Hand-over after the visit to a national relief-supplies agency. It packs emergency stores at depots and will buy palletizing cells by framework tender, 200 a year. Packers there now lift every carton by hand. The agency wants a cell with a collaborative arm, an infeed conveyor and room for its pallets.

**Goods**
- Taped corrugated cartons, 380 × 253 × 137 mm, 5 kg each. Later stores may weigh up to 15 kg.
- Cartons stand touching on 1,100 mm square T11 pallets, 125 mm high, in crossed layers of six. A load may be no higher than 900 mm with its pallet.
- Load plans change, so a carton must also reach the pallet's outer corners.

**Work**
- Six cartons a minute over two shifts.
- A truck calls only every 48 cartons, and the cell must not wait for it.
- Packers push cartons on from a table 700 mm high, three at a time.
- Payload 20 kg at the arm's tool face, gripper included. The tool face is to ISO 9409-1-80-6-M8, so that other grippers can be tendered later.

**Site**
- Floor space 4.0 × 3.3 m with pallets in place.
- Some depots are on upper floors: 450 kg at most without pallets and goods. The concrete may be drilled.
- One 230 V, 16 A single-phase outlet. Indoors, dry, with card dust.

**Safety**
- Each depot supplies its own area guards, two per cell, and the cell must obey them.
- After any stop signal the arm is at rest within 1 s. Neither a stop nor a mains failure may drop a carton.

Our shop mills, turns, cuts and bends sheet, welds, paints and assembles. We have regular suppliers for castings of all kinds, forgings, mouldings, extrusions, rubber, springs, printed parts, gears, bearings, motors, circuit boards and controls.

# The design

**Where the arm must reach**

A load of 900 mm leaves 775 mm above the pallet, which is five layers of 137 mm, or 30 cartons. The truck calls every 48, so one pallet is too few and I place two. The conveyor ends at one short face of a cabinet, the arm stands on top, and a pallet lies along each long side. From the pick point the arm swings roughly a quarter turn to either load.

The outermost carton place has its middle 1,383 mm from the arm's vertical axis. With the tool plumb, the wrist's first axis (J4) then stands 1,209 mm out. My links are 862 and 728.7 mm, together 1,591 mm. I first consider standing the arm on the floor. To lift a carton over its neighbour in the fifth layer, J4 would have to be 1,684 mm from the shoulder, which is out of reach. With the arm's foot at 845 mm the same move needs 1,252 mm and the bottom layer 1,260 mm. The cabinet also houses the controller and switchgear.

**Keeping it upright**

Stretched level with 20 kg at 1.75 m, the load gives 20 × 9.81 × 1.75 = 343 N·m about the shoulder. I estimate 360 N·m more from the arm itself, so about 700 N·m. Cabinet, arm and load weigh some 300 kg on feet 220 mm from the middle: 300 × 9.81 × 0.22 = 647 N·m. It would tip. Ballast for a factor of 1.5 adds about 190 kg and takes the cell to 570 kg, over the limit of 450. So the frame is welded from 60 × 60 × 4 mm steel tube, and each levelling foot has a lug for an M12 floor anchor. A 15 mm deck and a 15 mm arm plate carry the foot.

**Six joints from three sizes**

Every joint has a frameless 48 V motor, a cup-type strain wave gear and a crossed roller bearing, all bought. J1 and J2 share the large size, J3 is medium, and J4 to J6 are small.

| | Needed at full stretch, 20 kg | Gear, average / peak | Motor needed standing still / rated |
|---|---|---|---|
| J2 | about 700 N·m | 586 / 802 | 700/120 = 5.8 / 7.6 N·m |
| J3 | about 300 N·m | 281 / 433 | 300/100 = 3.0 / 3.5 N·m |

Both exceed the average limit and stay under the peak. The average limit counts torque over the gear's turns, so it bounds a cycle, not a standstill. At the outermost place a 5 kg carton with the 3.5 kg gripper gives 8.5 × 9.81 × 1.37 = 114 N·m, and with the arm at most 474. A 15 kg carton gives up to 608. In the wrist, a plumb tool puts 20 kg 159 mm from J4: 31 N·m against 64.

When power goes, a sprung pin drops between the spokes of a star wheel on the motor shaft. A rigid wheel would stop the rotor dead through the gear, so mine slips between two friction discs. At a friction of only 0.3, the large one holds 660 N × 2 × 0.3 × 0.020 m × 120 = 950 N·m, above the 700.

**Housings and links**

At 200 cells a year, the most frequent housing is needed 400 times. That suits sand casting in A356 with machined seats, not dies. The castings are cored hollow with 4 to 7 mm walls and thicker rings at the mouths, where sockets are bored. A one-piece cast upper arm would be over a metre long with a core to match. I use aluminium tube, 140 × 6 mm and 100 × 3 mm, bonded and pinned on turned collars. Gear cases, flanges and shafts are turned. The caps are moulded in ASA, with drafted screw wells.

Two 48 V cores and a bus cable run through the hollow output shafts, 16 mm in J1 to J3 and 9 mm in the wrist, where J6 passes the bus cable alone. Rubber grips at both ends of each shaft keep twist off the plugs. Between them the leads lie half a turn round and back, which gives the slack for ±360°. Gaskets under the caps and rubber bands over the seams keep card dust out.

**Holding a carton by its lid**

Cartons stand touching, so side clamps have no room and I lift by vacuum. With a few large cups, one cup on a taped seam can lose the whole vacuum. I choose a foam pad with 36 cells of 24 mm, each behind a 0.8 mm restrictor. An open cell leaks about 0.5 mm² × 0.6 × 224 m/s = 4 l/min, and the pump is rated 40 at free flow. What it moves at 30 kPa must be read from its maker's curve before release. At 30 kPa the pad lifts 36 × 452 mm² × 0.03 N/mm² = 489 N, 3.3 times a 15 kg carton. The pump sits on the pad, so no air hose runs along the arm. Its 24 V supply has a buffer battery and no stop cuts it.

**The queue and its end**

From the end stop back to the loading end there are 1,948 mm. Four cartons stand there at 500 mm pitch. The 38 mm rollers at 50 mm pitch are linked by short belts. At 63 rpm through a 24:15 step they run at 63 × 1.6 × π × 0.038 = 12 m/min, so the next carton arrives in 2.5 s. Infeed and pick section have a gearmotor each, so the queue can stand while the pick rollers press a carton square against the stop. The pick section is 30 mm wider on one side.

The stop is a 4 mm steel blade between the last two rollers, 50 mm above them. I rate it at 550 N on its top edge: 550 × 110 / 533 mm³ = 113 MPa, against a yield of 235. Side frames are bent 3 mm sheet, joined by aluminium ties sawn from bar.

**Assembly and service**

Each drive is built as a cartridge on its gear case and screwed into its housing. The arm goes together from the foot outward, with cables threaded at each step and caps last. The robot cable's plug is reached through a 130 mm hole from behind a side panel. A joint's cap comes off with three screws and bares the middle of the drive board. Only J1's opening, 114 mm across, is wider than its board (100 mm); elsewhere a board comes out with its drive. Single rollers lift out on sprung axles once the belt guard is unbolted.

**Check against the brief**

- Payload 20 kg: met for peak torque, standing still with the tool plumb. With the tool level, a load centred more than about 0.3 m from J4 passes the wrists' average limit. J2 and J3 are over their average limit at full stretch, which stays open with these gear sizes. So the controller works out each joint's peak and average torque before it runs a programmed cycle, and refuses one that passes a gear's limits: 586 N·m on average and 802 at peak in J1 and J2, 281 and 433 in J3, 64 and 107 in the wrist. No arm is released until its controller does so; the controller's specification doesn't ask for it yet. With 20 kg that costs reach or speed. I have to ask the agency whether it can live with that; if not, J2 and J3 need larger gears.
- 15 kg cartons: 18.5 kg with the gripper. The cycle's average torque and the grip on the agency's board are to be tested.
- Outer corners: met by link length, 1,260 of 1,591 mm. Clearance in the places next to the cabinet is to be tested.
- Six a minute: I estimate 7 s a carton. To be tested, as is the life of gears and leads over two shifts.
- 48 cartons between trucks: 60 places are enough, if each call changes both pallets. If it changes only the full one, 42 places are left and the arm waits. The load plan therefore puts four layers on each pallet, 2 × 24 = 48, so that each call finds two finished loads. They are a layer lower, and the fifth layer is kept for a late truck: 12 cartons, or two minutes. The model below shows the cell during such a delay, with 30 and 26 cartons. Each cell is released with this plan set. Both changes must fit into the 48 × (10 − 7) = 144 s that the arm can make up between calls. Some 14 cartons come in that time and the conveyor holds four, so the changing time and the room on the packers' table are still to be checked. Load height: met, 810 mm.
- Three cartons waiting: met, four. Table at 700 mm: met, rollers at 697 mm and adjustable.
- Tool face: met, six M8 on an 80 mm circle, with a 50 mm recess and an 8 mm pin hole.
- Floor: met, 3.56 × 2.90 m with the supply cord.
- Mass: about 380 kg by estimate, to be weighed.
- Supply: met, 3,000 W / 230 V = 13 A.
- Two guards: met, a socket each. The arm also stops while a pallet is changed.
- Stop within 1 s: I estimate 0.8 s. To be tested, as are holding a carton through a stop or a mains failure and the dust seals. The pad's 489 N is for a straight lift; the sideways pull when the motors or the pins brake the arm is still to be worked out.

Weak spots to mend before release: about forty kinds of screw, which must become fewer, and blind holes in the deck that leave only 1 mm of steel, where flat-ended ones would leave 3 mm. I don't accept square cut edges on the sheet parts, which can cut packers and fitters. So our shop deburrs every cut edge, holes included, and breaks it by about 0.3 mm before a part is bent, painted or fitted. That is one more step, and no sheet part is released without it.

design.py (build123d, millimetres) builds the pieces and their assembly, and ends with product, the parts list, where each made piece names the folder of its shop programs. Its other words: bodies: what moves as one, the first standing still; joins: how the copies of a body hold; joints: a tree, each at 0 in the pose drawn; couples: gears, screws, belts and cables; cables: drawn only; order: each copy with the way it comes from, and how far; show: about six seconds of the product at work; stands: false if it is held, hung or bolted down; mounted: what a wall, door or bench holds; yearly: how many are made in a year; spec: the ratings, loads, sizes and flows of such a product; drives: what moves each axis; tools: tool points with their payload. Part 1 of 5:

FILE: design.py
"""Palletizing cell: a 20 kg collaborative arm with a suction gripper on a cabinet, a roller conveyor and two pallets."""

from collections import defaultdict, namedtuple
from dataclasses import dataclass
from functools import cache
from math import asin, atan2, cos, degrees, hypot, pi, radians, sin, sqrt, tan

from build123d import *


# ---------------------------------------------------------------- threads and fits
PITCH = {2: 0.4, 3: 0.5, 4: 0.7, 5: 0.8, 6: 1, 8: 1.25, 10: 1.5, 12: 1.75, 16: 2, 20: 2.5}
CLEARANCE = {2: 2.4, 3: 3.4, 4: 4.5, 5: 5.5, 6: 6.6, 8: 9, 10: 11, 12: 13.5}
CAP_HEAD = {2: (3.8, 1.5), 3: (5.5, 2.5), 4: (7, 3), 5: (8.5, 4), 6: (10, 5), 8: (13, 6), 10: (16, 8), 12: (18, 10)}  # ISO 4762: head, key
BUTTON_HEAD = {3: (5.7, 2), 4: (7.6, 2.5), 5: (9.5, 3), 6: (10.5, 4), 8: (14, 5)}  # ISO 7380: head, key
NUT = {4: (7, 3.2), 5: (8, 4.7), 6: (10, 5.2), 8: (13, 6.8), 16: (24, 14.8)}  # ISO 4032: across flats, height
FINE_PITCH = {8: 1, 20: 1.5}  # connectors and glands
SLIP = 0.02  # off a pilot's radius
SPIGOT_SLIP = 0.06  # off the radius of what goes into a housing's socket
BEARING_PRESS, BEARING_SLIP = 0.005, 0.01  # off a radius; a bearing is pressed only on its fast-turning ring (k5 journal or N7 bore)
BOND = 0.05  # glue line between machined faces
LEAD = 0.5  # lead-in chamfer
POINT = 0.3  # length of a 118 degree drill point, in diameters
UP, DOWN = (0, 0, 1), (0, 0, -1)

# ---------------------------------------------------------------- arm: axes
BASE_HEIGHT = 845
SHOULDER_HEIGHT = 236.3
SHOULDER_OFFSET = 260
UPPER_ARM = 862
FOREARM = 728.7
WRIST_OFFSET = 201
WRIST_STEP = 159.3
TOOL_STEP = 154.3
FOREARM_OFFSET = WRIST_OFFSET - WRIST_STEP
POSE = (-20.5, 23.5, 52, 11, -103, 13)  # J1 to J6, from the arm stretched straight up

# ---------------------------------------------------------------- arm: joints
SEAM_GAP = 1.7  # from a gear case to the next link
SLIDE_RING = 1.5
RACE_PROUD = 0.7  # the inner race stands out of the gear case
BAND, BAND_GRIP = 2.5, 0.8
HEAD_SUNK = 0.4
BEARING_WIDTH = 7
SEAL_WIDTH, SEAL_LIP, SEAL_GRIP = 4, 1.5, 0.1
WAVE_SPRING = 1.5
FLANGE_PLATE = 6
STAR_THICK, STAR_SPOKES, STAR_PLAY = 1.5, 4, 0.05  # ground on both faces to 0.02
SPOKE_ANGLE, SPOKE_ROUNDS = 20, (1, 0.5)  # from a spoke's middle to the pin that it meets; radii at its root and tip
CLUTCH_FLAT = 0.8
CIRCLIP_WIDTH, CIRCLIP_DEPTH, CIRCLIP_PLAY = 2.4, 0.5, 0.1
MOTOR_RING, MOTOR_RING_STEP = 2.5, 1
OUTPUT_RING, OUTPUT_RING_SCREW = 5, (3, 6)
TUBE_RELIEF, TUBE_STEP = 0.15, 0.5
HEAT_PAD, HEAT_PAD_SQUEEZED = 1.25, 1
LEAD_ANGLE, GUIDE_WALL, GUIDE_PLAY = 210, 0.8, 0.15
PIN_BACK, PIN_PROUD, PIN_PLAY, PIN_COLLAR = 0.7, 0.3, 0.03, 0.4  # pulled back, the pin stands clear of the spokes and just out of its guide
SOLENOID_FOOT, SOLENOID_NOSE = 3, 2
GUIDE_SLOT_PLAY, GUIDE_SLOT_CORNER = 0.1, 3.5
SHIM = 0.15
GRIP_LENGTH, GRIP_RIM, GRIP_SLIT = 5, (2, 1.5), 0.3
GRIP_PRESS, GRIP_BITE = 0.3, 0.1  # on a lead grip's radius, and off each lead's
LEAD_LANES, LEAD_SPREAD = (60, -60, 180), 0.75  # plus, minus and bus lie round the axis, so many diameters out
LEAD_LAY, LEAD_SLACK = 180, 20  # degrees out and back in a hollow shaft, and the bow in a link tube
REAR_PILOT = 2.5
BOARD_THICK = 1.6
READ_HEAD, READ_GAP = 2, 0.7
TOP_PILLAR, PILLAR_STUD, PILLAR_ANGLES = 12, 5, (60, 300, 180)
RETAINER_THICK = 4
BUS_PLUG, POWER_PLUG = (4, 5.5, 9), (2.3, 11)  # one after another, the plugs pass the 9 mm bore of a wrist
POWER_PIN, BUS_PINS = 1.8, (6, -6)
BRAKE_PLUG = (5, 6, 4)


@dataclass(frozen=True)
class Core:
    """Radii of the shaft line, brake and electronics, which the large and medium joints share"""
    tube: float
    tube_bore: float
    shaft_bore: float
    shaft_end: float
    shaft_press: float
    journal: float
    rotor_seat: float
    seal: float
    bearing: float
    steady_width: float
    inner_seal: float  # its seat in the rotor shaft; in a wrist the sealed steady bearing alone shuts the bore
    star_root: float
    star_tip: float
    solenoid: tuple  # width, length, height
    solenoid_ear: tuple  # x, thread
    pin_guide: tuple  # width, length, height; a wrist's pin runs in its solenoid alone
    brake_screws: tuple  # into the rear flange: x, y, thread, length
    brake_pin: float
    brake_stroke: float
    friction_disc: float
    clutch_spring: float  # fitted height
    circlip: float
    circlip_land: float
    motor_plug: tuple
    phase_pins: tuple  # pitch, diameter, distance from the axis
    heat_block: tuple  # length, width
    heat_screws: tuple  # x, y, length
    motor_ring: float
    output_ring: float
    lead_circle: float
    lead_notch: float
    pillar_circle: float
    pillar: float
    board: float
    top_plug: float
    wires: tuple  # diameters: a power core, the bus cable, a phase lead

    edge_plug = property(lambda c: c.board - 6)
    brake_plug = property(lambda c: (0, c.board - 4.5))
    root = property(lambda c: c.tube + TUBE_STEP)
    tail = property(lambda c: c.tube - TUBE_RELIEF - TUBE_STEP)
    star_seat = property(lambda c: c.shaft_end - STAR_PLAY)
    heat_y = property(lambda c: -c.star_tip - 1.5 - c.heat_block[1] / 2)
    notch = property(lambda c: (LEAD_ANGLE, c.lead_circle, c.lead_notch))
    brake_front = property(lambda c: c.star_tip + PIN_BACK + PIN_PROUD)
    solenoid_front = property(lambda c: c.brake_front + (c.pin_guide[1] if c.pin_guide else 0))
    # Heights above the rear flange
    ring_lift = property(lambda c: c.pillar - READ_HEAD - READ_GAP - MOTOR_RING)
    circlip_lift = property(lambda c: c.ring_lift - c.circlip_land - c.circlip)
    star_lift = property(lambda c: c.circlip_lift - c.clutch_spring - c.friction_disc - STAR_THICK)
    pin_lift = property(lambda c: c.star_lift + STAR_THICK / 2)


BIG_CORE = Core(tube=10, tube_bore=8, shaft_bore=12, shaft_end=16, shaft_press=0.03, journal=17.5, rotor_seat=20, seal=21, bearing=23.5, steady_width=7, inner_seal=13,
                star_root=24, star_tip=30, solenoid=(20, 15, 13), solenoid_ear=(14, 3), pin_guide=(35, 10, 14), brake_screws=(8.5, 36, 4, 20), brake_pin=4, brake_stroke=5,
                friction_disc=1.5, clutch_spring=1.3, circlip=1.2, circlip_land=2.5, motor_plug=(25, 8, 9), phase_pins=(9, 2.8, 35),
                heat_block=(36, 16), heat_screws=(6, -36, 16), motor_ring=22, output_ring=17, lead_circle=36.5, lead_notch=10, pillar_circle=44, pillar=17, board=50, top_plug=28, wires=(3.6, 3, 3.2))
SMALL_CORE = Core(tube=6, tube_bore=4.5, shaft_bore=7, shaft_end=9, shaft_press=0.02, journal=10, rotor_seat=11.5, seal=13, bearing=16, steady_width=4, inner_seal=0,
                  star_root=14, star_tip=19, solenoid=(10, 12, 9), solenoid_ear=(7.5, 2), pin_guide=(), brake_screws=(7.5, 27.5, 2, 6), brake_pin=2.5, brake_stroke=4,
                  friction_disc=1, clutch_spring=0.7, circlip=0.7, circlip_land=1, motor_plug=(18, 5, 5), phase_pins=(6.5, 1.8, 21.5),
                  heat_block=(20, 12), heat_screws=(4.5, -28, 12), motor_ring=15, output_ring=12.5, lead_circle=23, lead_notch=5, pillar_circle=28.5, pillar=13, board=34, top_plug=19, wires=(2.6, 3, 1.4))


@dataclass(frozen=True)
class Drive:
    """One size of joint. Radii, and depths from the gear case's front face; screw rings are (radius, count, thread, length)."""
    name: str
    gear: int
    ratio: int
    core: Core
    r: float
    front: float  # from the front face to the crossing axis
    nose: float
    socket: float
    seam: float
    seam_screws: tuple  # count, thread, length; half as many spring pins of that size stand between them
    dish: tuple  # radius, web
    race: tuple  # bore, raceway, outside, width
    boss: tuple  # radius, thickness
    cup: float
    spline: tuple  # radius, width
    gear_end: float
    generator: float
    stator: tuple  # radius, bore, stack, end winding
    sleeve: float
    case_screws: tuple
    output_screws: tuple
    cup_screws: tuple
    spline_screws: tuple
    rear_screws: tuple
    dowel: tuple  # diameter, length, depth in the housing
    clutch: tuple  # its disc spring: sheet, free height, newtons as fitted

    branch = property(lambda s: s.r - 2)
    rim = property(lambda s: s.r - 3)
    front_bearing = property(lambda s: s.gear_end + FLANGE_PLATE)
    stack = property(lambda s: s.front_bearing + BEARING_WIDTH + 4)
    stack_end = property(lambda s: s.stack + s.stator[2])
    rear_bearing = property(lambda s: s.stack_end + 4)
    back = property(lambda s: s.rear_bearing + BEARING_WIDTH + WAVE_SPRING + 3)
    case_end = property(lambda s: s.back - FLANGE_PLATE)
    rear_bore = property(lambda s: s.stator[0] - 1.5)
    star = property(lambda s: s.back + s.core.star_lift)
    board = property(lambda s: s.back + s.core.pillar)
    board_top = property(lambda s: s.board + BOARD_THICK)
    generator_front = property(lambda s: s.gear_end - 1 - s.generator)
    shaft_start = property(lambda s: s.generator_front + s.core.steady_width + 1)
    dish_floor = property(lambda s: -RACE_PROUD - s.dish[1])
    tube_end = property(lambda s: s.board_top + 9)
    tail_start = property(lambda s: s.board_top + READ_HEAD + READ_GAP)
    retainer_top = property(lambda s: s.board_top + TOP_PILLAR + RETAINER_THICK)


# Gear sets have the faces of cup-type strain wave component sets, sizes 40, 32 and 20.
# A brake's star wheel slips between two sprung friction discs. The stack and its shaft are degreased and run dry, at a friction of 0.4
# (0.3 to 0.45): that is 1280, 690 and 130 N m at the joint, over the loaded arm's weight and under the gear's momentary limit.
# Star wheel and discs are ground, and each spring works near the top of its curve, so 0.15 in the stack moves the torque by 3 to 12%.
LARGE = Drive("Large", 40, 120, BIG_CORE, r=86, front=128, nose=30, socket=71.5, seam=20, seam_screws=(12, 6, 20), dish=(60, 7),
              race=(16, 56, 82, 22), boss=(32, 10), cup=51, spline=(67.5, 17), gear_end=69, generator=24, stator=(52, 31, 38, 6), sleeve=62,
              case_screws=(77, 12, 5, 35), output_screws=(44, 16, 8, 20), cup_screws=(25, 8, 10, 25), spline_screws=(60, 16, 8, 35), rear_screws=(56, 3, 4, 14), dowel=(5, 16, 9), clutch=(0.85, 2.2, 660))
MEDIUM = Drive("Medium", 32, 100, BIG_CORE, r=69, front=104, nose=25, socket=58, seam=16, seam_screws=(12, 5, 16), dish=(49, 5.5),
               race=(13, 45, 66.5, 17), boss=(26, 8), cup=41, spline=(55, 14), gear_end=57, generator=21, stator=(42.5, 28, 23, 6), sleeve=52,
               case_screws=(62.5, 12, 4, 30), output_screws=(36, 18, 6, 16), cup_screws=(20, 8, 8, 20), spline_screws=(50, 16, 6, 30), rear_screws=(46.5, 3, 4, 14), dowel=(4, 16, 9), clutch=(0.75, 2, 425))
SMALL = Drive("Small", 20, 100, SMALL_CORE, r=47, front=92, nose=17, socket=37.5, seam=12, seam_screws=(8, 4, 12), dish=(31, 4),
              race=(8, 28, 44.5, 11), boss=(16.5, 5), cup=25.5, spline=(35, 7.5), gear_end=38, generator=12, stator=(25, 16, 14, 3), sleeve=32.5,
              case_screws=(41, 8, 3, 20), output_screws=(22, 12, 5, 12), cup_screws=(12, 8, 5, 12), spline_screws=(31, 16, 3, 20), rear_screws=(28, 3, 3, 12), dowel=(3, 10, 5), clutch=(0.45, 1.15, 140))

# Caps: radius, height, wall, screw circle, thread, radius of the opening beneath.
Cap = namedtuple("Cap", "r high wall circle thread opening")
BASE_CAP = Cap(76, 14, 2.5, 64, 4, 57)
SHOULDER_CAP = Cap(61, 26.5, 2.5, 53, 4, 47)
ELBOW_CAP = Cap(49, 21.5, 2.5, 43, 3, 38.5)
WRIST_CAP = Cap(33, 15, 2, 27.5, 3, 23)
HAND_CAP = Cap(42.5, 9, 2, 34, 3, 29.5)
CAP_LAND = 2  # the housing's flat stands out round a cap
CAP_LIP = 6
CAP_FLOOR = 2
GASKET, GASKET_SQUEEZED = 1, 0.8
CAP_WASHER = 0.5

# Housings: a barrel and a branch whose axes cross at the origin. A ball end has its centre "rise" up the barrel;
# a slanted end, whose edge radius is "edge", crosses the barrel's axis there.
Shell = namedtuple("Shell", "drive barrel branch wall blend rise slant edge cap driven", defaults=[True])
BASE_HOUSING = Shell(LARGE, LARGE.front - LARGE.nose, SHOULDER_OFFSET - LARGE.front - SEAM_GAP, 7, 18, 53, 23, 8, BASE_CAP)
SHOULDER_HOUSING = Shell(LARGE, LARGE.front - LARGE.nose, 122, 7, 12, 4, 45, 0, SHOULDER_CAP)
ELBOW_HOUSING = Shell(MEDIUM, MEDIUM.front - MEDIUM.nose, 122, 5, 16, 8, 45, 0, ELBOW_CAP)
FOREARM_BEND = Shell(MEDIUM, SHOULDER_OFFSET - FOREARM_OFFSET - MEDIUM.front - SEAM_GAP, 98, 4.5, 9, 2, 45, 0, ELBOW_CAP, False)
WRIST_HOUSING = Shell(SMALL, SMALL.front - SMALL.nose, WRIST_STEP - SMALL.front - SEAM_GAP, 4, 4, 2, 45, 0, WRIST_CAP)
HAND_HOUSING = WRIST_HOUSING._replace(rise=30, slant=22, edge=3, cap=HAND_CAP)
LEDGE = 3  # a socket's floor, and the stock in its bore

# Link tubes (radius, wall) and their bonded collars (joint size, tube, length that shows, hollow of the flare).
UPPER_TUBE, FORE_TUBE = (70, 6), (50, 3)
Collar = namedtuple("Collar", "drive tube length hollow")
SHOULDER_COLLAR = Collar(LARGE, UPPER_TUBE, 110, 3)
ELBOW_COLLAR = Collar(MEDIUM, UPPER_TUBE, 20, 0)
FOREARM_COLLAR = Collar(MEDIUM, FORE_TUBE, 200, 2)
WRIST_COLLAR = Collar(SMALL, FORE_TUBE, 40, 0)
COLLAR_LAP = 40
HOLDER_THICK, HOLDER_WALL, HOLDER_STEP = 6, 3, 1  # a lead holder stops on a step in each collar
TUBE_SKIM, LINK_PIN = 0.5, (8, 10)  # each end of a tube is bored true, and pinned twice to its collar
UPPER_TUBE_LENGTH = UPPER_ARM - SHOULDER_HOUSING.branch - ELBOW_HOUSING.branch - SHOULDER_COLLAR.length - ELBOW_COLLAR.length
FORE_TUBE_LENGTH = FOREARM - FOREARM_BEND.branch - WRIST_HOUSING.branch - FOREARM_COLLAR.length - WRIST_COLLAR.length

FOOT_R, FOOT_RIM, FOOT_CONE_R = 122.5, 20, 89
FOOT_HEIGHT = SHOULDER_HEIGHT - LARGE.front - SEAM_GAP
FOOT_BOLTS = (105, 6, 10, 30)
FOOT_SEAT, FOOT_POCKET = 16, 15
FOOT_WEB = (36, 44)
FOOT_DOWELS = [(0, FOOT_BOLTS[0]), (0, -FOOT_BOLTS[0])]
FOOT_SLOT = 3  # the second dowel stands in a slot
LIGHT_RING = 8
DOWEL = (8, 16)

TOOL_LENGTH = TOOL_STEP - SMALL.front - SEAM_GAP
TOOL_R, TOOL_BOLTS, TOOL_RECESS = 50, (40, 6, 8, 20), (25, 6)  # ISO 9409-1-80-6-M8
# The flange hangs on the force sensor alone; its skirt stands free round the tool body.
TOOL_ROOM, TOOL_FLOOR, TOOL_SKIRT, TOOL_GAP = 32, 29, 46, 0.5
FORCE_SENSOR, SENSOR_SEAT, SENSOR_PILOT, SENSOR_PIN = (33, 13), 35, 1.5, (5, 4)
SENSOR_FACE = SENSOR_SEAT + FORCE_SENSOR[1]
SENSOR_REAR, SENSOR_FRONT = (25, 6, 5, 12), (18, 6, 5, 12)
TOOL_BOARD, TOOL_PILLARS, TOOL_PILLAR, TOOL_NOTCH = 29, 23, 12, (0, 21, 8)
TOOL_PLUG, TOOL_PLUGS = (7, 5.5, 4), {"Tool plug": (8, 4.5), "Gauge plug": (8, -4.5), "Tool bus plug": (-15, 0)}
TOOL_SOCKET, TOOL_SOCKET_Z, TOOL_SOCKET_NECK = 8, 22.5, (5, 10)  # M8 sensor connector, in the tool body's far side

# ---------------------------------------------------------------- gripper, down from the tool face
ADAPTER = (48, 8)
STEM_R, STEM_BORE, STEM_LENGTH, STEM_SUNK = 16, 5, 168, 3
STEM_SCREWS = (10.5, 4, 5, 20)
POST_R, POST_BORE, POST_LENGTH, POST_FOOT, POST_ROOF = 24, 17, 88, (42, 8), 11
POST_SCREWS = (33, 4, 6, 16)
PAD = (360, 160, 78)  # length, width, corner radius
PAD_THICK, SKIRT_THICK, LIP_THICK = 15, 15, 20  # the foam is drawn free, though the vacuum squeezes it by up to a third
# The foam has 36 cells, each behind a restrictor in the skirt's floor. At the 30 kPa that porous board leaves, they lift 490 N.
CELL, CELL_PITCH, RESTRICTOR = 24, 34, 0.8
SKIRT_RIM, SKIRT_FLOOR, SKIRT_STUD = 5, 3, 7
PAD_POCKETS, PAD_POCKET_DEPTH = [(-100, 26, 90, 40), (-100, -26, 90, 40), (125, 24, 50, 36), (125, -24, 50, 36)], 9
PAD_POCKET_CORNER = 12
PUMP_AT, PUMP_HEAD, PUMP_MOTOR, PUMP_EARS = (64, 44), (48, 38, 42), (17, 52), 24
VALVE_AT, VALVE_BODY, VALVE_EARS = (58, -10), (24, 26, 66), 19
PORT = 6
LEAD_IN = 32  # where the leads enter the stem
POST_TOP = ADAPTER[1] + STEM_LENGTH - 2 * STEM_SUNK
PAD_TOP = POST_TOP + POST_LENGTH
GRIPPER_LENGTH = PAD_TOP + PAD_THICK + SKIRT_THICK + LIP_THICK

# ---------------------------------------------------------------- cabinet
CABINET = (1280, 500)
ARM_PLATE, ARM_PLATE_BOLTS = (350, 15, 18), 150
DECK_THICK = 15
DECK_TOP = BASE_HEIGHT - ARM_PLATE[1]
FRAME_TOP, FRAME_BOTTOM = DECK_TOP - DECK_THICK, 110
TUBE, TUBE_WALL, TUBE_CORNER = 60, 4, 6
POST_X, POST_Y = (CABINET[0] - TUBE) / 2, (CABINET[1] - TUBE) / 2
SOLE_THICK = 15
CABLE_HOLE = 130  # lets a hand up to the robot cable's plug from behind a side panel
DECK_SCREWS = [(x, y) for x in (-500, -230, 230, 500) for y in (-POST_Y, POST_Y)]  # from below
PANEL_THICK = 2
PANEL_HEIGHT = FRAME_TOP - FRAME_BOTTOM - 35
SIDE_PANEL, END_PANEL = CABINET[0] - 40, CABINET[1] - 80
PANEL_ROWS = (TUBE / 2, PANEL_HEIGHT - 10)
SIDE_SCREWS, END_SCREWS = (-540, -180, 180, 540), (-150, 150)
TRAY = (CABINET[0] - 2 * TUBE - 10, CABINET[1] - 24, 3)
TRAY_SCREWS = [(x, y) for x in (-400, 400) for y in (-POST_Y, POST_Y)]
TRAY_TOP = FRAME_BOTTOM + TUBE + TRAY[2]
CONTROLLER, CONTROLLER_X = (460, 254, 449), -310
CONTROLLER_FEET = [(x, y) for x in (-190, 190) for y in (-140, 140)]
GEAR_PANEL, GEAR_PANEL_AT, GEAR_PANEL_FEET = (400, 400, 60), (300, 120), [(-160, -35), (160, -35)]
DIN_RAIL, DIN_RAIL_Z, DIN_SCREWS = 380, 250, (-182, 182)  # EN 60715 TH35
DIN_DEVICES = [("Cable terminals", -160), ("Conveyor contactor", -118), ("Supply terminals", -64), ("Circuit breaker", -14),
               ("Control supply", 47), ("Fuse terminals", 99), ("Safety relay", 127), ("Cable terminals", 160)]
REAR_FITTINGS, FITTING_HOLE = {"Stop button": (-100, 590), "Isolator": (0, 590)}, 22.5
PENDANT_SOCKET, GUARD_SOCKETS = (100, 590), [(-130, 510), (-70, 510)]  # the site's scanners or light curtains plug in here
GLAND, GLAND_HOLE, MAINS_ENTRY = 20, 20.5, (140, 120)
PANEL_HOLE = 5.5  # for M4, with room for a welded frame
LUG_THICK, LUG_LENGTH, LUG_BARREL = 0.8, 18, 2.3
EARTH_Z, FRONT_EARTH, REAR_EARTH, TRAY_EARTH = 330, -170, -60, (180, -40)

# ---------------------------------------------------------------- conveyor
CONVEYOR_START, INFEED_LENGTH, PICK_LENGTH = -2805, 1450, 550
CONVEYOR_JOINT = CONVEYOR_START + INFEED_LENGTH
CONVEYOR_END = CONVEYOR_JOINT + PICK_LENGTH
WEB_Y = 190
PICK_WIDER = 30  # the pick section stands out on the near side
CHANNEL, CHANNEL_Z = (120, 32, 3), 632  # height, flange, sheet; height of its middle
CHANNEL_TOP, CHANNEL_BOTTOM = CHANNEL_Z + CHANNEL[0] / 2, CHANNEL_Z - CHANNEL[0] / 2
FLANGE_Y = WEB_Y + 19
ROLLER_R, ROLLER_LENGTH, ROLLER_PITCH, ROLLER_Z, AXLE, AXLE_HOLE = 19, 372, 50, 678, 8, 8.3
ROLLERS = [CONVEYOR_START + ROLLER_PITCH * (k + 0.5) for k in range((INFEED_LENGTH + PICK_LENGTH) // ROLLER_PITCH)]
GROOVES, GROOVE_R, GROOVE_WIDTH, BELT = (160, 169, 178), 15, 6, (5, 2)
END_PLATE, END_PLATE_HOLES = (108, 29, 5), 16
COUPLER = (60, 26, 5)
TIE, TIE_Z, TIE_BOLTS = (20, 50), 610, (-14, 14)
TIES = (-2480, -2370, -1940, -1400, -1250, -880)
END_STOP, END_STOP_RISE, END_STOP_CORNER = (200, 42, 4), 50, 8  # width, foot, sheet; how far it stands above the rollers
END_STOP_SCREWS, END_STOP_DOWELS, END_STOP_DOWEL, END_STOP_PLAY = (-50, 0, 50), (-80, 80), (5, 16), 0.3  # along the last tie
END_STOP_FACE = (ROLLERS[-2] + ROLLERS[-1] - END_STOP[2]) / 2  # its blade stands midway between the last two rollers
END_STOP_TOP = ROLLER_Z + ROLLER_R + END_STOP_RISE
STANDS = (-2705, -1010)
LEG, LEG_BOTTOM, LEG_TOP = (50, 36, 2), 70, 555
LEG_Y = WEB_Y + CHANNEL[1] + 3  # outside of a leg's web
LEG_PERFORATION = (10, 50)
HEAD_PLATE, HEAD_BOLTS, HEAD_PIVOTS = (150, 70, 115, 3), (-55, 55), (525, 480)  # top, bottom, height, sheet
BRACE_Z = 250
LEG_SOLE = (58, 44, 12)
MOTOR_Y, MOTOR_PLATE, MOTOR_BOLTS, MOTOR_HANGERS = 145, (140, 66, 5), 33, (55, 85)  # plate: width, height below the shaft, sheet
HOOD, HOOD_LUG, HOOD_SCREWS = (44, 38, 2), (44, 20, 4), [(-12, 55), (12, 55)]  # half width, depth, wall
BELT_GUARD, BELT_GUARD_LIFT, BELT_GUARD_BOLTS = (30, 78, 2), 14, (-2730, -2100, -1470, -1220, -920)
BELT_TRAY_Y, BELT_TRAY_LIFT = 158, ROLLER_Z - BELT_GUARD[0] - TIE_Z - TIE[1] / 2
FRAME_EARTHS = (-2050, -1300)
INFEED_MOTOR, PICK_MOTOR = (ROLLERS[3], 550), (ROLLERS[33], 515)
MOTOR_SHAFT, PULLEY_R = 7.5, 24
GUIDE_Y, GUIDE_Z, GUIDE_ROD = 140, 750, 12
GUIDE_FROM, GUIDE_TO, GUIDE_FLARE = -2660, -1430, (15, 100, 70)  # flare: angle, radius, straight
GUIDE_POSTS = (-2555, -1555)
SHORT_POST, TALL_POST, GUIDE_ARM, CLAMP_STEP = 80, 140, 90, 16
SENSORS = [(-2650, 815, -2530), (-2335, 815, -2300), (-2225, 730, -2190), (-1850, 730, -1815), (-1710, 815, -1675), (-1130, 755, -1030), (-880, 755, -845)]  # post, height, lead hole
GUARD, GUARD_BOLTS = (INFEED_LENGTH - 20, 55, 1.5), (-2155, -1775)
CONTROL_BOX, CONTROL_BOX_AT = (500, 125, 262), (-2152, -88)
JUNCTION_BOX, JUNCTION_BOXES, JUNCTION_SCREWS = (90, 64, 70), (-2185, -1790), (-30, 30)
BOX_LID, LID_SEAM, LID_SCREW = 14, 1.5, (3.5, 14)  # a lid's depth; a screw head's radius, and its distance from the edges
SWITCH_PLATE, SWITCH_PLATE_AT, KNOB_PITCH = (70, 160, 2), (15, 95), 50
DUCT, DUCT_Y, DUCT_ENDS, DUCT_MOUTH = (60, 24, 1), 100, (-2550, -815), (-2105, 170)  # width, height, sheet; the mouth's middle and length
LOOM_Z = TIE_Z - DUCT[1] / 2
DUCT_LANES, SENSOR_LANE = [DUCT_Y - off for off in (22, 12, 4)], 4.5
FRONT_GLANDS = (85, 120, 155)  # mains, signals, stop
# Boxes in the far frame's channel: a stop at the pick point and one at the loading end, and beyond the arm's sweep
# a station with reset, start, and a button for each pallet that is changed.
STOP_BOX, STOP_BOXES = (68, 68, 45), (-955, -2425)
STATION, STATION_X, STATION_BUTTONS = (88, 80, 45), -2745, tuple((x, y) for x in (-22, 22) for y in (-19, 19))
BUTTON_BOXES = (*STOP_BOXES, STATION_X)
BOX_SCREWS, BOX_LEAD, BOX_LEAD_Z, BUTTON_SEAT = (-22, 22), 12, 604, 16
FOOT_PAD, ANCHOR = (56, 60), (65, 13.5)  # width, between the ends' centres; the anchor hole's distance and size

# ---------------------------------------------------------------- pallets and cartons
PALLET, PALLET_CORNER, PALLET_X, PALLET_Y = (1100, 125), 50, -40, 900  # JIS T11
FORK_OPENING = (305, 62, 285)  # width, height, off the middle
CARTON = (380, 253, 137)
STACK_SHIFT = (-65, -60)
STACKS = {PALLET_Y: 30, -PALLET_Y: 26}
QUEUE, QUEUE_STEP = [END_STOP_FACE - CARTON[0] / 2 - 500 * k for k in range(4)], 100  # the first lies against the end stop

# ================================================================ features
Bore = namedtuple("Bore", "at along d depth tap thread sink ream pitch", defaults=[0, 0, 0, False, 0])


def polar(r, angle, z=0):
    return r * cos(radians(angle)), r * sin(radians(angle)), z


def circle_of(ring, z=0, first=None):
    """Places of a screw ring; it starts half a step off the X axis unless told otherwise."""
    r, count = ring[:2]
    return [polar(r, 360 * k / count + (180 / count if first is None else first), z) for k in range(count)]


def plain(at, along, m, thick):
    return Bore(at, along, CLEARANCE[m], thick + 0.5)


def tapped(at, along, m, thread):
    """A blind tapped hole."""
    return Bore(at, along, m - PITCH[m], thread + 2 * PITCH[m], m, thread)


def tapped_through(at, along, m, thick, fine=0):
    pitch = fine or PITCH[m]
    return Bore(at, along, m - pitch, thick + 2 * pitch + 0.5, m, thick + 2 * pitch, pitch=fine)


def drills(holes):
    """The room that a list of holes takes."""
    tools = []
    for h in holes:
        r = h.d / 2
        mouth = [(h.sink / 2, -0.1), (h.sink / 2, 0), (r, h.sink / 2 - r)] if h.sink else [(h.tap / 2, -0.1), (h.tap / 2, h.thread), (r, h.thread)] if h.tap else [(r, -0.1)]
        outline = [(0, -0.1), *mouth, (r, h.depth), (0, h.depth + POINT * h.d)]
        tool = Solid.revolve(Face(Wire.make_polygon([(x, 0, z) for x, z in outline])), 360, Axis.Z)
        tools.append(Plane(h.at, z_dir=h.along).location * tool)
    return tools


def half_section(*corners):
    """The sketch of a turned piece from (radius, z) corners. A third number chamfers the corner; "arc" makes it a point on an arc."""
    points = []
    for before, here, after in zip(corners[-1:] + corners, corners, corners[1:] + corners[:1]):
        p = Vector(here[0], 0, here[1])
        if len(here) == 3 and here[2] != "arc":
            points += [(p + (Vector(q[0], 0, q[1]) - p).normalized() * here[2], False) for q in (before, after)]
        else:
            points.append((p, len(here) == 3))
    edges = [Edge.make_three_point_arc(a, b, c) if bent else Edge.make_line(a, b)
             for (a, on_arc), (b, bent), (c, _) in zip(points, points[1:] + points[:1], points[2:] + points[:2]) if not on_arc]
    return Face(Wire(edges))


def ring_section(inner, outer, z0, z1, edge=0):
    corner = (edge,) if edge else ()
    return half_section((inner, z0, *corner), (outer, z0, *corner), (outer, z1, *corner), (inner, z1, *corner))


def channel_section(width, leg, sheet, legs=2):
    """A bent section across X: its back lies on z = 0, and its legs rise at y = width / 2 and, if two, at -width / 2."""
    with BuildSketch(Plane.YZ) as section:
        for inset, mode in ((0, Mode.ADD), (sheet, Mode.SUBTRACT)):
            with Locations((-width * (legs == 1), leg)):
                RectangleRounded(width * (3 if legs == 1 else 1) - 2 * inset, 2 * (leg - inset), 2 * sheet - inset, mode=mode)
        Rectangle(width, leg, align=(Align.CENTER, Align.MIN), mode=Mode.INTERSECT)
    return section.sketch


def notch_sketch(angle, start, width, out=60):
    """A round-ended notch that runs outward from the radius start."""
    with BuildSketch() as notch:
        with Locations(polar(start + out / 2, angle)):
            SlotCenterToCenter(out, width, rotation=angle)
    return notch.sketch


def hexagon(flats, z):
    return Face(Wire.make_polygon([polar(flats / sqrt(3), 60 * k, z) for k in range(6)]))


ON_FLOOR = (Align.CENTER, Align.CENTER, Align.MIN)
HANGING = (Align.CENTER, Align.CENTER, Align.MAX)


# ================================================================ arm: housings, caps and links
def seam_pins(s):
    return circle_of((1, s.seam_screws[0] // 2), first=0)


def seam_holes(s, mouth):
    """Countersunk holes and pin holes round a socket; the plane lies in its mouth and faces out."""
    count, m, _ = s.seam_screws
    return [Bore(tuple(mouth.from_local_coords((x * s.rim, y * s.rim, -s.seam / 2))), tuple(-mouth.x_dir * x - mouth.y_dir * y), d, s.rim - s.socket + 1, sink=sink)
            for d, sink, ways in ((CLEARANCE[m], 2.24 * m + 2 * HEAD_SUNK, circle_of((1, count))), (m, 0, seam_pins(s))) for x, y, _ in ways]


def spigot_holes(s, z):
    count, m, _ = s.seam_screws
    return ([tapped_through((x * s.socket, y * s.socket, z), (-x, -y, 0), m, s.socket - s.dish[0]) for x, y, _ in circle_of((1, count))]
            + [Bore((x * s.socket, y * s.socket, z), (-x, -y, 0), m, s.socket - s.dish[0] + 1) for x, y, _ in seam_pins(s)])


def barrel_mouth(h):
    return Plane((0, 0, -h.barrel), (1, 0, 0), DOWN)


def branch_mouth(h):
    return Plane((h.branch, 0, 0), DOWN, (1, 0, 0))


def sockets(h):
    return [branch_mouth(h)] + [barrel_mouth(h)] * (not h.driven)


def cap_face(h):
    out = 0 if h.edge else sqrt(h.drive.r ** 2 - (h.cap.r + CAP_LAND) ** 2)
    return Plane(Pos(0, 0, h.rise) * Rot(0, -h.slant, 0) * Pos(0, 0, out))


def cap_screws(c, z=0):
    return circle_of((c.circle, 3), z, first=0)


def cap_holes(h):
    face = cap_face(h)
    return [tapped_through(tuple(face.from_local_coords(p)), tuple(-face.z_dir), h.cap.thread, CAP_LIP) for p in cap_screws(h.cap)]


def case_screw_seat(s):
    return s.case_screws[2] + 0.5


def case_dowels(s, z):
    return circle_of((s.case_screws[0], 4), z, 0)


def barrel_holes(h):
    s = h.drive
    (_, _, m, length), (pin, _, deep) = s.case_screws, s.dowel
    return ([tapped(p, UP, m, case_screw_seat(s) + length - s.nose + 2 * PITCH[m]) for p in circle_of(s.case_screws, -h.barrel)]
            + [Bore(p, UP, pin - 0.02, deep + 1.5, ream=True) for p in case_dowels(s, -h.barrel)]) * h.driven


@cache
def housing_skin(h):
    s = h.drive
    with BuildPart() as skin:
        top = [(s.r, 2 * s.r), (0, 2 * s.r)] if h.edge else [(s.r, h.rise), (s.r * sqrt(0.5), h.rise + s.r * sqrt(0.5), "arc"), (0, h.rise + s.r)]
        revolve(Rot(0, 0, 180) * half_section((0, -h.barrel), (s.r, -h.barrel), *top), Axis.Z)
        with BuildSketch(branch_mouth(h)):
            Circle(s.branch)
        extrude(amount=-h.branch)
        fillet([e for e in skin.edges() if 0 < (e @ 0.5).X < h.branch - 1 and (e @ 0.5).Z > 1 - h.barrel and abs(hypot((e @ 0.5).Y, (e @ 0.5).Z) - s.branch) < 0.01 and e.geom_type != GeomType.LINE], h.blend)
        split(bisect_by=cap_face(h), keep=Keep.BOTTOM)
        if h.edge:
            fillet(skin.faces().filter_by(cap_face(h))[0].edges(), h.edge)
    return skin.part


@cache
def housing_room(h):
    """The cored hollow, which narrows to a thick ring at each mouth"""
    s = h.drive
    r, side, neck, ring = s.r - h.wall, s.branch - h.wall, s.socket - LEDGE, s.seam + 3
    with BuildPart() as room:
        top = [(r, 2 * s.r), (0, 2 * s.r)] if h.edge else [(r, h.rise), (r * sqrt(0.5), h.rise + r * sqrt(0.5), "arc"), (0, h.rise + r)]
        revolve(Rot(0, 0, 180) * half_section((0, -h.barrel - 1), (neck, -h.barrel - 1), (neck, ring - h.barrel), (r, ring + r - neck - h.barrel), *top), Axis.Z)
        revolve(branch_mouth(h) * half_section((0, 1), (neck, 1), (neck, -ring), (side, neck - side - ring), (side, -h.branch), (0, -h.branch)), Axis.X)
        split(bisect_by=cap_face(h).offset(-CAP_LIP), keep=Keep.BOTTOM)
        fillet(room.faces().filter_by(cap_face(h))[0].edges(), 3)
        with BuildSketch(cap_face(h).offset(1)):
            Circle(h.cap.opening)
        extrude(amount=-CAP_LIP - 2)
    return room.part


@cache
def make_housing(h):
    s, skin, room = h.drive, housing_skin(h), housing_room(h)
    with BuildPart() as part:
        add(skin)
        add(room, mode=Mode.SUBTRACT)
        for mouth in (branch_mouth(h), barrel_mouth(h)):
            axis, depth = Axis(mouth.origin, mouth.z_dir), s.seam if mouth in sockets(h) else s.seam + LEDGE + 4
            revolve(mouth * half_section((0, 1), (s.socket + LEAD + 1, 1), (s.socket, -LEAD), (s.socket, -depth), (0, -depth)), axis, mode=Mode.SUBTRACT)
        for mouth in sockets(h):
            revolve(mouth * ring_section(s.rim, s.r + 1, -s.seam, 1), Axis(mouth.origin, mouth.z_dir), mode=Mode.SUBTRACT)
            add(drills(seam_holes(s, mouth)), mode=Mode.SUBTRACT)
        add(drills(barrel_holes(h) + cap_holes(h)), mode=Mode.SUBTRACT)
    return part.part


def dome_section(r, high, rim):
    """A shallow ball segment on a rim, which is drafted above its first millimetre."""
    edge = r - (rim - 0.9) * tan(radians(5))
    ball = (edge ** 2 + (high - rim) ** 2) / (2 * (high - rim))
    return half_section((0, 0), (r, 0), (r, 0.9), (edge, rim), (edge / 2, high - ball + sqrt(ball ** 2 - edge ** 2 / 4), "arc"), (0, high))


def cap_rim(c):
    return 1.2 if c.high > 0.3 * c.r else c.wall + 2.5


def cap_well(c):
    return BUTTON_HEAD[c.thread][0] / 2 + 0.3


@cache
def cap_outside(c):
    with BuildPart() as dome:
        revolve(Rot(0, 0, 180) * dome_section(c.r, c.high, cap_rim(c)), Axis.Z)
        with Locations(*cap_screws(c, CAP_FLOOR)):
            Cone(cap_well(c), cap_well(c) + c.high * tan(radians(1.5)), c.high, rotation=(0, 0, 90), align=ON_FLOOR, mode=Mode.SUBTRACT)
            Cylinder(CLEARANCE[c.thread] / 2, 3 * CAP_FLOOR, mode=Mode.SUBTRACT)
    return dome.part


@cache
def cap_inside(c):
    steep, boss = cap_rim(c) < c.wall, cap_well(c) + 1.5
    with BuildPart() as room:
        revolve(Rot(0, 0, 180) * dome_section(c.r - c.wall * (1.3 if steep else 1), c.high - c.wall, 1 if steep else cap_rim(c) - c.wall), Axis.Z)
        if steep:  # the screw bosses run out into the wall
            with BuildSketch():
                with PolarLocations(c.circle + 10, 3):
                    SlotCenterToCenter(20, 2 * boss)
            extrude(amount=c.high, taper=-1.5, mode=Mode.SUBTRACT)
        else:
            with PolarLocations(c.circle, 3):
                Cone(boss, boss + c.high * tan(radians(1.5)), c.high, rotation=(0, 0, 90), align=ON_FLOOR, mode=Mode.SUBTRACT)
    return room.part


@cache
def make_cap(c):
    outside, inside = cap_outside(c), cap_inside(c)
    with BuildPart() as part:
        add(outside)
        add(inside, mode=Mode.SUBTRACT)
    return part.part


@cache
def make_gasket(c):
    with BuildPart() as part:
        with BuildSketch():
            Circle(c.r)
            Circle(c.opening, mode=Mode.SUBTRACT)
            with Locations(*cap_screws(c)):
                Circle(CLEARANCE[c.thread] / 2, mode=Mode.SUBTRACT)
        extrude(amount=GASKET)
    return part.part


@cache
def make_band(s):
    with BuildPart() as part:
        revolve(ring_section(s.rim - BAND_GRIP, s.rim + BAND, 0, s.seam), Axis.Z)
    return part.part


@cache
def make_slide_ring(s):
    with BuildPart() as part:
        revolve(ring_section(s.socket + 0.3, s.rim + BAND, 0, SLIDE_RING), Axis.Z)
    return part.part


def collar_section(c):
    s, (r, wall) = c.drive, c.tube
    lap, end, bore, step = r - wall + TUBE_SKIM - BOND, c.length + COLLAR_LAP, r - wall - 5, s.dish[0] - HOLDER_STEP
    taper = [(bore, min(c.length + 6, 130)), (step, c.length / 2)] if bore != step else []
    flare = [((s.branch + r) / 2 - c.hollow, (c.length + 6) / 2, "arc")] if c.hollow else []
    return half_section((s.dish[0], -s.seam, LEAD), (s.socket - SPIGOT_SLIP, -s.seam, LEAD), (s.socket - SPIGOT_SLIP, 0), (s.branch, 0), (s.branch, 6), *flare, (r, c.length),
                        (lap, c.length), (lap, end, 1), (bore, end, LEAD), *taper, (step, HOLDER_THICK), (s.dish[0], HOLDER_THICK))


def link_pin_holes(r, z, depth):
    return [Bore((side * r, 0, z), (-side, 0, 0), LINK_PIN[0], depth) for side in (-1, 1)]


def collar_holes(c):
    return spigot_holes(c.drive, -c.drive.seam / 2) + link_pin_holes(c.tube[0] - c.tube[1] + TUBE_SKIM, c.length + COLLAR_LAP / 2, 7)


@cache
def make_collar(c):
    with BuildPart() as part:
        revolve(collar_section(c), Axis.Z)
        add(drills(collar_holes(c)), mode=Mode.SUBTRACT)
    return part.part


@cache
def make_lead_holder(s):
    """A spoked wheel in a collar, whose hub takes a lead grip."""
    rim, hub = s.dish[0] - GUIDE_PLAY, s.core.tube_bore
    with BuildPart() as part:
        with BuildSketch():
            Circle(rim)
            Circle(rim - HOLDER_WALL, mode=Mode.SUBTRACT)
            Circle(hub + HOLDER_WALL)
            with PolarLocations((rim - 1) / 2, 3):
                Rectangle(rim - 1, 2 * HOLDER_WALL)
            Circle(hub, mode=Mode.SUBTRACT)
        extrude(amount=HOLDER_THICK)
        chamfer([e for e in part.edges().filter_by(GeomType.CIRCLE) if e.is_closed], LEAD)
    return part.part


def link_tube_holes(tube, length):
    return [hole for z in (COLLAR_LAP / 2, length - COLLAR_LAP / 2) for hole in link_pin_holes(tube[0], z, tube[1] + 1)]


@cache
def make_link_tube(tube, length):
    r, bore, deep = tube[0], tube[0] - tube[1], COLLAR_LAP + 1
    seat = bore + TUBE_SKIM
    with BuildPart() as part:
        revolve(half_section((seat, 0, LEAD), (r, 0), (r, length), (seat, length, LEAD), (seat, length - deep), (bore, length - deep), (bore, deep), (seat, deep)), Axis.Z)
        add(drills(link_tube_holes(tube, length)), mode=Mode.SUBTRACT)
    return part.part


LIGHT_SEAT = FOOT_HEIGHT - LARGE.seam - LIGHT_RING
BASE_SOCKET = 20


def foot_section():
    s, hole = LARGE, (BASE_SOCKET - FINE_PITCH[BASE_SOCKET]) / 2
    return half_section((88, 0, 1), (FOOT_R, 0, 1), (FOOT_R, FOOT_RIM), (FOOT_CONE_R, LIGHT_SEAT), (s.rim, LIGHT_SEAT), (s.rim, FOOT_HEIGHT, LEAD),
                        (s.socket, FOOT_HEIGHT, LEAD), (s.socket, FOOT_HEIGHT - s.seam), (s.socket - LEDGE, FOOT_HEIGHT - s.seam), (s.socket - LEDGE, FOOT_WEB[1], 3),
                        (hole, FOOT_WEB[1]), (hole, FOOT_WEB[0]), (80, FOOT_WEB[0]))


def foot_top_holes():
    return [plain(p, DOWN, FOOT_BOLTS[2], FOOT_SEAT) for p in circle_of(FOOT_BOLTS, FOOT_SEAT, 0)] + [tapped_through((0, 0, FOOT_WEB[1]), DOWN, BASE_SOCKET, FOOT_WEB[1] - FOOT_WEB[0], FINE_PITCH[BASE_SOCKET])]


def foot_dowel_holes():
    return [Bore((x, y, 0), UP, DOWEL[0] + 0.02, 10, ream=True) for x, y in FOOT_DOWELS]


def foot_side_holes():
    return seam_holes(LARGE, Plane.XY.offset(FOOT_HEIGHT)) + [Bore((0, LARGE.rim, LIGHT_SEAT + LIGHT_RING / 2), (0, -1, 0), 3, 16)]

@cache
def make_foot():
    with BuildPart() as part:
        revolve(foot_section(), Axis.Z)
        with BuildSketch(Plane.XY.offset(FOOT_SEAT)):
            with PolarLocations(FOOT_BOLTS[0] + FOOT_POCKET, FOOT_BOLTS[1]):
                SlotCenterToCenter(2 * FOOT_POCKET, 2 * FOOT_POCKET)
        extrude(amount=FOOT_HEIGHT, mode=Mode.SUBTRACT)
        hole, slot = foot_dowel_holes()
        with BuildSketch():
            with Locations(slot.at):
                SlotCenterToCenter(FOOT_SLOT, slot.d, rotation=90)
        extrude(amount=slot.depth, mode=Mode.SUBTRACT)
        add(drills([*foot_top_holes(), hole, *foot_side_holes()]), mode=Mode.SUBTRACT)
    return part.part


TOOL_DOWEL, SENSOR_DOWEL = (TOOL_BOLTS[0], 0), polar(28, 60)[:2]
TOOL_INSIDE = Plane((0, 0, TOOL_FLOOR), (-1, 0, 0), DOWN)


def tool_body_section():
    s, pilot, end = SMALL, FORCE_SENSOR[0] + SLIP, SENSOR_SEAT + SENSOR_PILOT
    return half_section((s.socket, 0, LEAD), (s.rim, 0, LEAD), (s.rim, end, LEAD), (pilot, end, LEAD), (pilot, SENSOR_SEAT), (0, SENSOR_SEAT),
                        (0, TOOL_FLOOR), (TOOL_ROOM, TOOL_FLOOR, 1), (TOOL_ROOM, s.seam), (s.socket, s.seam))


def tool_floor_holes():
    thick, on_floor = SENSOR_SEAT - TOOL_FLOOR, lambda r, a: tuple(TOOL_INSIDE.from_local_coords(polar(r, a)))
    return ([tapped_through(on_floor(TOOL_PILLARS, a), UP, 3, thick) for a in PILLAR_ANGLES] + [plain(p, UP, SENSOR_REAR[2], thick) for p in circle_of(SENSOR_REAR, TOOL_FLOOR)]
            + [Bore(on_floor(TOOL_NOTCH[1], TOOL_NOTCH[0]), UP, TOOL_NOTCH[2], thick + 0.5), Bore((*SENSOR_DOWEL, TOOL_FLOOR), UP, SENSOR_PIN[0] + 0.03, thick + 1.5, ream=True)])


def tool_side_holes():
    return seam_holes(SMALL, Plane((0, 0, 0), (1, 0, 0), DOWN)) + [tapped_through((-SMALL.rim, 0, TOOL_SOCKET_Z), (1, 0, 0), TOOL_SOCKET, SMALL.rim - TOOL_ROOM, FINE_PITCH[TOOL_SOCKET])]


@cache
def make_tool_body():
    with BuildPart() as part:
        revolve(tool_body_section(), Axis.Z)
        add(drills(tool_floor_holes() + tool_side_holes()), mode=Mode.SUBTRACT)
    return part.part


def force_sensor_holes():
    return [Bore(p, way, ring[2], 8) for ring, z, way in ((SENSOR_REAR, SENSOR_SEAT, UP), (SENSOR_FRONT, SENSOR_FACE, DOWN)) for p in circle_of(ring, z)]


@cache
def make_force_sensor():
    # A sealed unit with a locating pin in each face; its spokes, gauges and overload stops are not drawn
    (r, thick), (pin, proud) = FORCE_SENSOR, SENSOR_PIN
    with BuildPart() as part:
        revolve(half_section((0, SENSOR_SEAT), (r, SENSOR_SEAT, LEAD), (r, SENSOR_FACE, LEAD), (0, SENSOR_FACE)), Axis.Z)
        with Locations((*SENSOR_DOWEL, SENSOR_SEAT - proud)):
            Cylinder(pin / 2, thick + 2 * proud, align=ON_FLOOR)
        add(drills(force_sensor_holes()), mode=Mode.SUBTRACT)
    return part.part


def tool_flange_section():
    (recess, deep), pilot, start, plate = TOOL_RECESS, FORCE_SENSOR[0] + SLIP, SMALL.seam + TOOL_GAP, SENSOR_FACE - SENSOR_PILOT
    return half_section((TOOL_SKIRT, start, LEAD), (TOOL_R, start, 1.5), (TOOL_R, TOOL_LENGTH, 1.5), (recess, TOOL_LENGTH, LEAD), (recess, TOOL_LENGTH - deep),
                        (0, TOOL_LENGTH - deep), (0, SENSOR_FACE), (pilot, SENSOR_FACE), (pilot, plate, LEAD), (TOOL_SKIRT, plate))


def tool_face_holes():
    return ([tapped_through(p, DOWN, TOOL_BOLTS[2], TOOL_LENGTH - SENSOR_FACE + SENSOR_PILOT) for p in circle_of(TOOL_BOLTS, TOOL_LENGTH)]
            + [Bore((*TOOL_DOWEL, TOOL_LENGTH), DOWN, DOWEL[0] + 0.01, 9, ream=True)])  # 8 H7


def tool_sensor_holes():
    m, floor = SENSOR_FRONT[2], TOOL_LENGTH - TOOL_RECESS[1]
    return ([Bore(p, DOWN, CLEARANCE[m], floor - SENSOR_FACE + 0.5, sink=2.24 * m + 2 * HEAD_SUNK) for p in circle_of(SENSOR_FRONT, floor)]
            + [Bore((*SENSOR_DOWEL, SENSOR_FACE), UP, SENSOR_PIN[0] + 0.03, SENSOR_PIN[1] + 1.5, ream=True)])


def tool_skirt_holes():
    return [Bore((-TOOL_R, 0, TOOL_SOCKET_Z), (1, 0, 0), 2 * TOOL_SOCKET_NECK[0] + 2, TOOL_R - TOOL_SKIRT + 1)]


@cache
def make_tool_flange():
    with BuildPart() as part:
        revolve(tool_flange_section(), Axis.Z)
        add(drills(tool_face_holes() + tool_sensor_holes() + tool_skirt_holes()), mode=Mode.SUBTRACT)
    return part.part


# ================================================================ arm: the made pieces of a joint, along Z from the gear case's front face
def gear_case_section(s):
    heel, relief, seat = s.front_bearing + 3 * s.spline_screws[2] + 2, s.spline[0] + 0.3, s.gear_end - s.spline[1]
    return half_section((s.race[2], 0, LEAD), (s.r, 0, LEAD), (s.r, s.nose, 1), (s.socket - SPIGOT_SLIP, s.nose), (s.socket - SPIGOT_SLIP, heel, 1), (s.sleeve, heel), (s.sleeve, s.case_end, LEAD),
                        (s.rear_bore, s.case_end, LEAD), (s.rear_bore, s.stack_end), (s.stator[0] + BOND, s.stack_end), (s.stator[0] + BOND, s.front_bearing, LEAD),
                        (s.spline[0], s.front_bearing), (s.spline[0], seat + 1), (relief, seat), (relief, s.race[3], LEAD), (s.race[2], s.race[3]))


def gear_case_front_holes(s):
    _, _, m, length = s.spline_screws
    return ([plain(p, UP, s.case_screws[2], s.nose - s.race[3]) for p in circle_of(s.case_screws, s.race[3])]
            + [Bore(p, UP, s.dowel[0] + 0.03, s.nose - s.race[3] + 1.5, ream=True) for p in case_dowels(s, s.race[3])]
            + [tapped(p, UP, m, length - s.spline[1] - FLANGE_PLATE + 1.5 * PITCH[m]) for p in circle_of(s.spline_screws, s.front_bearing)])


def gear_case_rear_holes(s):
    _, _, m, length = s.rear_screws
    return [tapped(p, DOWN, m, length - FLANGE_PLATE + 2 * PITCH[m]) for p in circle_of(s.rear_screws, s.case_end, 0)]


@cache
def make_gear_case(s):
    with BuildPart() as part:
        revolve(gear_case_section(s), Axis.Z)
        add(drills(gear_case_front_holes(s) + gear_case_rear_holes(s)), mode=Mode.SUBTRACT)
    return part.part


def front_flange_section(s):
    c, z, hub = s.core, s.gear_end, s.front_bearing + BEARING_WIDTH
    return half_section((c.journal + 1, z), (s.spline[0] - SLIP, z, LEAD), (s.spline[0] - SLIP, s.front_bearing, LEAD), (c.bearing + 3, s.front_bearing), (c.bearing + 3, hub, LEAD),
                        (c.bearing + BEARING_SLIP, hub, LEAD), (c.bearing + BEARING_SLIP, s.front_bearing), (c.seal, s.front_bearing, 0.3), (c.seal, z + SEAL_LIP), (c.journal + 1, z + SEAL_LIP))


def front_flange_holes(s):
    return [plain(p, DOWN, s.spline_screws[2], FLANGE_PLATE) for p in circle_of(s.spline_screws, s.front_bearing)]


@cache
def make_front_flange(s):
    with BuildPart() as part:
        revolve(front_flange_section(s), Axis.Z)
        add(drills(front_flange_holes(s)), mode=Mode.SUBTRACT)
    return part.part


def rear_flange_section(s):
    c, z, pilot, floor = s.core, s.rear_bearing, s.case_end - REAR_PILOT, s.rear_bearing + BEARING_WIDTH + WAVE_SPRING
    return half_section((c.bearing + BEARING_SLIP, z, LEAD), (c.bearing + 2.5, z, LEAD), (c.bearing + 2.5, pilot), (s.rear_bore - SLIP, pilot, LEAD), (s.rear_bore - SLIP, s.case_end),
                        (s.sleeve, s.case_end), (s.sleeve, s.back, LEAD), (c.journal + 1, s.back, LEAD), (c.journal + 1, floor), (c.bearing + BEARING_SLIP, floor))


def rear_flange_holes(s):
    c, thick = s.core, FLANGE_PLATE + REAR_PILOT
    x, y, m, _ = c.brake_screws
    return ([plain(p, DOWN, s.rear_screws[2], FLANGE_PLATE) for p in circle_of(s.rear_screws, s.back, 0)]
            + [tapped_through(polar(c.pillar_circle, a, s.back), DOWN, 3, thick) for a in PILLAR_ANGLES]
            + [tapped_through((side * x, y, s.back), DOWN, m, thick) for side in (-1, 1)])


def heat_screw_holes(s):
    x, y, _ = s.core.heat_screws
    z = s.case_end - REAR_PILOT * (hypot(x, y) < s.rear_bore)
    return [Bore((side * x, y, z), UP, CLEARANCE[3], s.back - z + 0.5, sink=2.24 * 3 + 2 * HEAD_SUNK) for side in (-1, 1)]


def guide_slot(c):
    """The slot whose walls take the blow on the pin guide: its width, its inner end and its depth."""
    width, _, high = c.pin_guide
    return width + GUIDE_SLOT_PLAY, c.brake_front - GUIDE_SLOT_CORNER, high / 2 - c.pin_lift


@cache
def make_rear_flange(s):
    """The stator's leads, with their plug on, are laid into the notch from the rim."""
    with BuildPart() as part:
        revolve(rear_flange_section(s), Axis.Z)
        extrude(notch_sketch(*s.core.notch), s.back, mode=Mode.SUBTRACT)
        if s.core.pin_guide:
            width, start, depth = guide_slot(s.core)
            with BuildSketch(Plane.XY.offset(s.back)):
                with Locations((0, start)):
                    RectangleRounded(width, s.sleeve, GUIDE_SLOT_CORNER, align=(Align.CENTER, Align.MIN))
            extrude(amount=-depth, mode=Mode.SUBTRACT)
        add(drills(rear_flange_holes(s) + heat_screw_holes(s)), mode=Mode.SUBTRACT)
    return part.part


def heat_block_holes(c):
    x, y, _ = c.heat_screws
    return [tapped((side * x, y - c.heat_y, (HEAT_PAD_SQUEEZED - c.pillar) / 2), UP, 3, 9) for side in (-1, 1)]


@cache
def make_heat_block(c):
    """Leads the bridge's heat from under the board into the rear flange."""
    with BuildPart() as part:
        Box(*c.heat_block, c.pillar - HEAT_PAD_SQUEEZED)
        add(drills(heat_block_holes(c)), mode=Mode.SUBTRACT)
    return part.part


def rotor_shaft_section(s, stock=0):
    c, start, ring, clutch = s.core, s.shaft_start, s.back + s.core.ring_lift, s.star - s.core.friction_disc
    tip, journal, seat, tail = c.shaft_end + c.shaft_press + stock, c.journal + BEARING_PRESS + stock, c.rotor_seat - SLIP, c.shaft_end - MOTOR_RING_STEP - SLIP
    floor = start + LEAD + SEAL_WIDTH
    mouth = [(c.shaft_bore, floor), (c.inner_seal, floor), (c.inner_seal, start, LEAD)] if c.inner_seal else [(c.shaft_bore, start)]
    return half_section(*mouth, (tip, start, LEAD), (tip, s.gear_end - 1), (journal, s.gear_end - 1, LEAD), (journal, s.stack - 4), (seat, s.stack - 4, 0.3),
                        (seat, s.stack_end), (c.rotor_seat + 2, s.stack_end), (c.rotor_seat + 2, s.stack_end + 2), (seat, s.stack_end + 2), (seat, s.rear_bearing, 0.3),
                        (journal, s.rear_bearing), (journal, clutch, 0.3), (c.star_seat, clutch), (c.star_seat, ring, 0.3), (tail, ring), (tail, ring + MOTOR_RING, 0.3), (c.shaft_bore, ring + MOTOR_RING))


def circlip_groove(s):
    """Its radius, the height of its lower flank, and its width."""
    c = s.core
    return c.star_seat - CIRCLIP_DEPTH, s.back + c.circlip_lift - CIRCLIP_PLAY, c.circlip + CIRCLIP_PLAY


@cache
def make_rotor_shaft(s):
    c, (r, z, width) = s.core, circlip_groove(s)
    with BuildPart() as part:
        revolve(rotor_shaft_section(s), Axis.Z)
        revolve(ring_section(r, c.journal, z, z + width), Axis.Z, mode=Mode.SUBTRACT)
        with BuildSketch(Plane.XY.offset(s.star - c.friction_disc)):  # the two flats that drive the friction discs
            with PolarLocations(c.star_seat - CLUTCH_FLAT, 2, start_angle=90):
                Rectangle(5, 2 * c.journal, align=(Align.MIN, Align.CENTER))
        extrude(amount=c.pillar, mode=Mode.SUBTRACT)
    return part.part


def output_flange_section(s):
    c, face, hub = s.core, -SEAM_GAP - s.seam, s.race[3] - 3
    return half_section((c.tube_bore, s.dish_floor, LEAD), (s.dish[0], s.dish_floor), (s.dish[0], face, LEAD), (s.socket - SPIGOT_SLIP, face, 1), (s.socket - SPIGOT_SLIP, -RACE_PROUD, 0.3),
                        (s.race[0] - SLIP, -RACE_PROUD), (s.race[0] - SLIP, hub, LEAD), (c.root + BOND, hub, LEAD), (c.root + BOND, s.dish_floor + 2), (c.tube_bore, s.dish_floor + 2))


def output_flange_holes(s):
    """Half a step off the seam's spring pins, which are punched in between the screws' heads to open it."""
    return [plain(p, DOWN, s.output_screws[2], s.dish[1]) for p in circle_of(s.output_screws, -RACE_PROUD)]


def output_flange_side_holes(s):
    return spigot_holes(s, -SEAM_GAP - s.seam / 2)


@cache
def make_output_flange(s):
    with BuildPart() as part:
        revolve(output_flange_section(s), Axis.Z)
        add(drills(output_flange_holes(s) + output_flange_side_holes(s)), mode=Mode.SUBTRACT)
    return part.part


def output_shaft_section(s, stock=0):
    """The hollow shaft that carries the cables, and the output encoder's ring against the shoulder of its tail."""
    c, start, shoulder = s.core, s.dish_floor + 2, s.generator_front - 0.2
    r, seat = c.tube - BEARING_SLIP + stock, s.shaft_start + (SEAL_WIDTH if c.inner_seal else 0)
    return half_section((c.tube_bore, start), (c.root, start, LEAD), (c.root, shoulder), (r, shoulder), (r, seat),
                        (c.tube - TUBE_RELIEF, seat + 1), (c.tube - TUBE_RELIEF, s.tail_start), (c.tail, s.tail_start), (c.tail, s.tube_end, 0.3), (c.tube_bore, s.tube_end))


@cache
def make_output_shaft(s):
    with BuildPart() as part:
        revolve(output_shaft_section(s), Axis.Z)
    return part.part


@cache
def make_star_wheel(c):
    """Each spoke's flank meets the pin square, along the pin's side."""
    with BuildPart() as part:
        with BuildSketch() as star:
            with PolarLocations(c.brake_pin / sin(radians(SPOKE_ANGLE)), STAR_SPOKES, start_angle=180 / STAR_SPOKES):
                Polygon((0, 0), polar(c.star_tip, -SPOKE_ANGLE), polar(c.star_tip, SPOKE_ANGLE), align=None)
            Circle(c.star_tip, mode=Mode.INTERSECT)
            Circle(c.star_root)
            for r, radius in zip((c.star_root, c.star_tip), SPOKE_ROUNDS):
                fillet([v for v in star.vertices() if abs(hypot(v.X, v.Y) - r) < 0.01], radius)
            Circle(c.shaft_end, mode=Mode.SUBTRACT)
        extrude(amount=STAR_THICK)
    return part.part


def pin_guide_holes(c):
    (_, length, high), (ear, m), (x, _, foot, _) = c.pin_guide, c.solenoid_ear, c.brake_screws
    return ([Bore((0, length / 2, 0), (0, -1, 0), 2 * c.brake_pin, length + 1.5, ream=True)]  # H7
            + [tapped_through((side * ear, length / 2, 0), (0, -1, 0), m, length) for side in (-1, 1)]
            + [plain((side * x, 0, high / 2), DOWN, foot, high) for side in (-1, 1)])
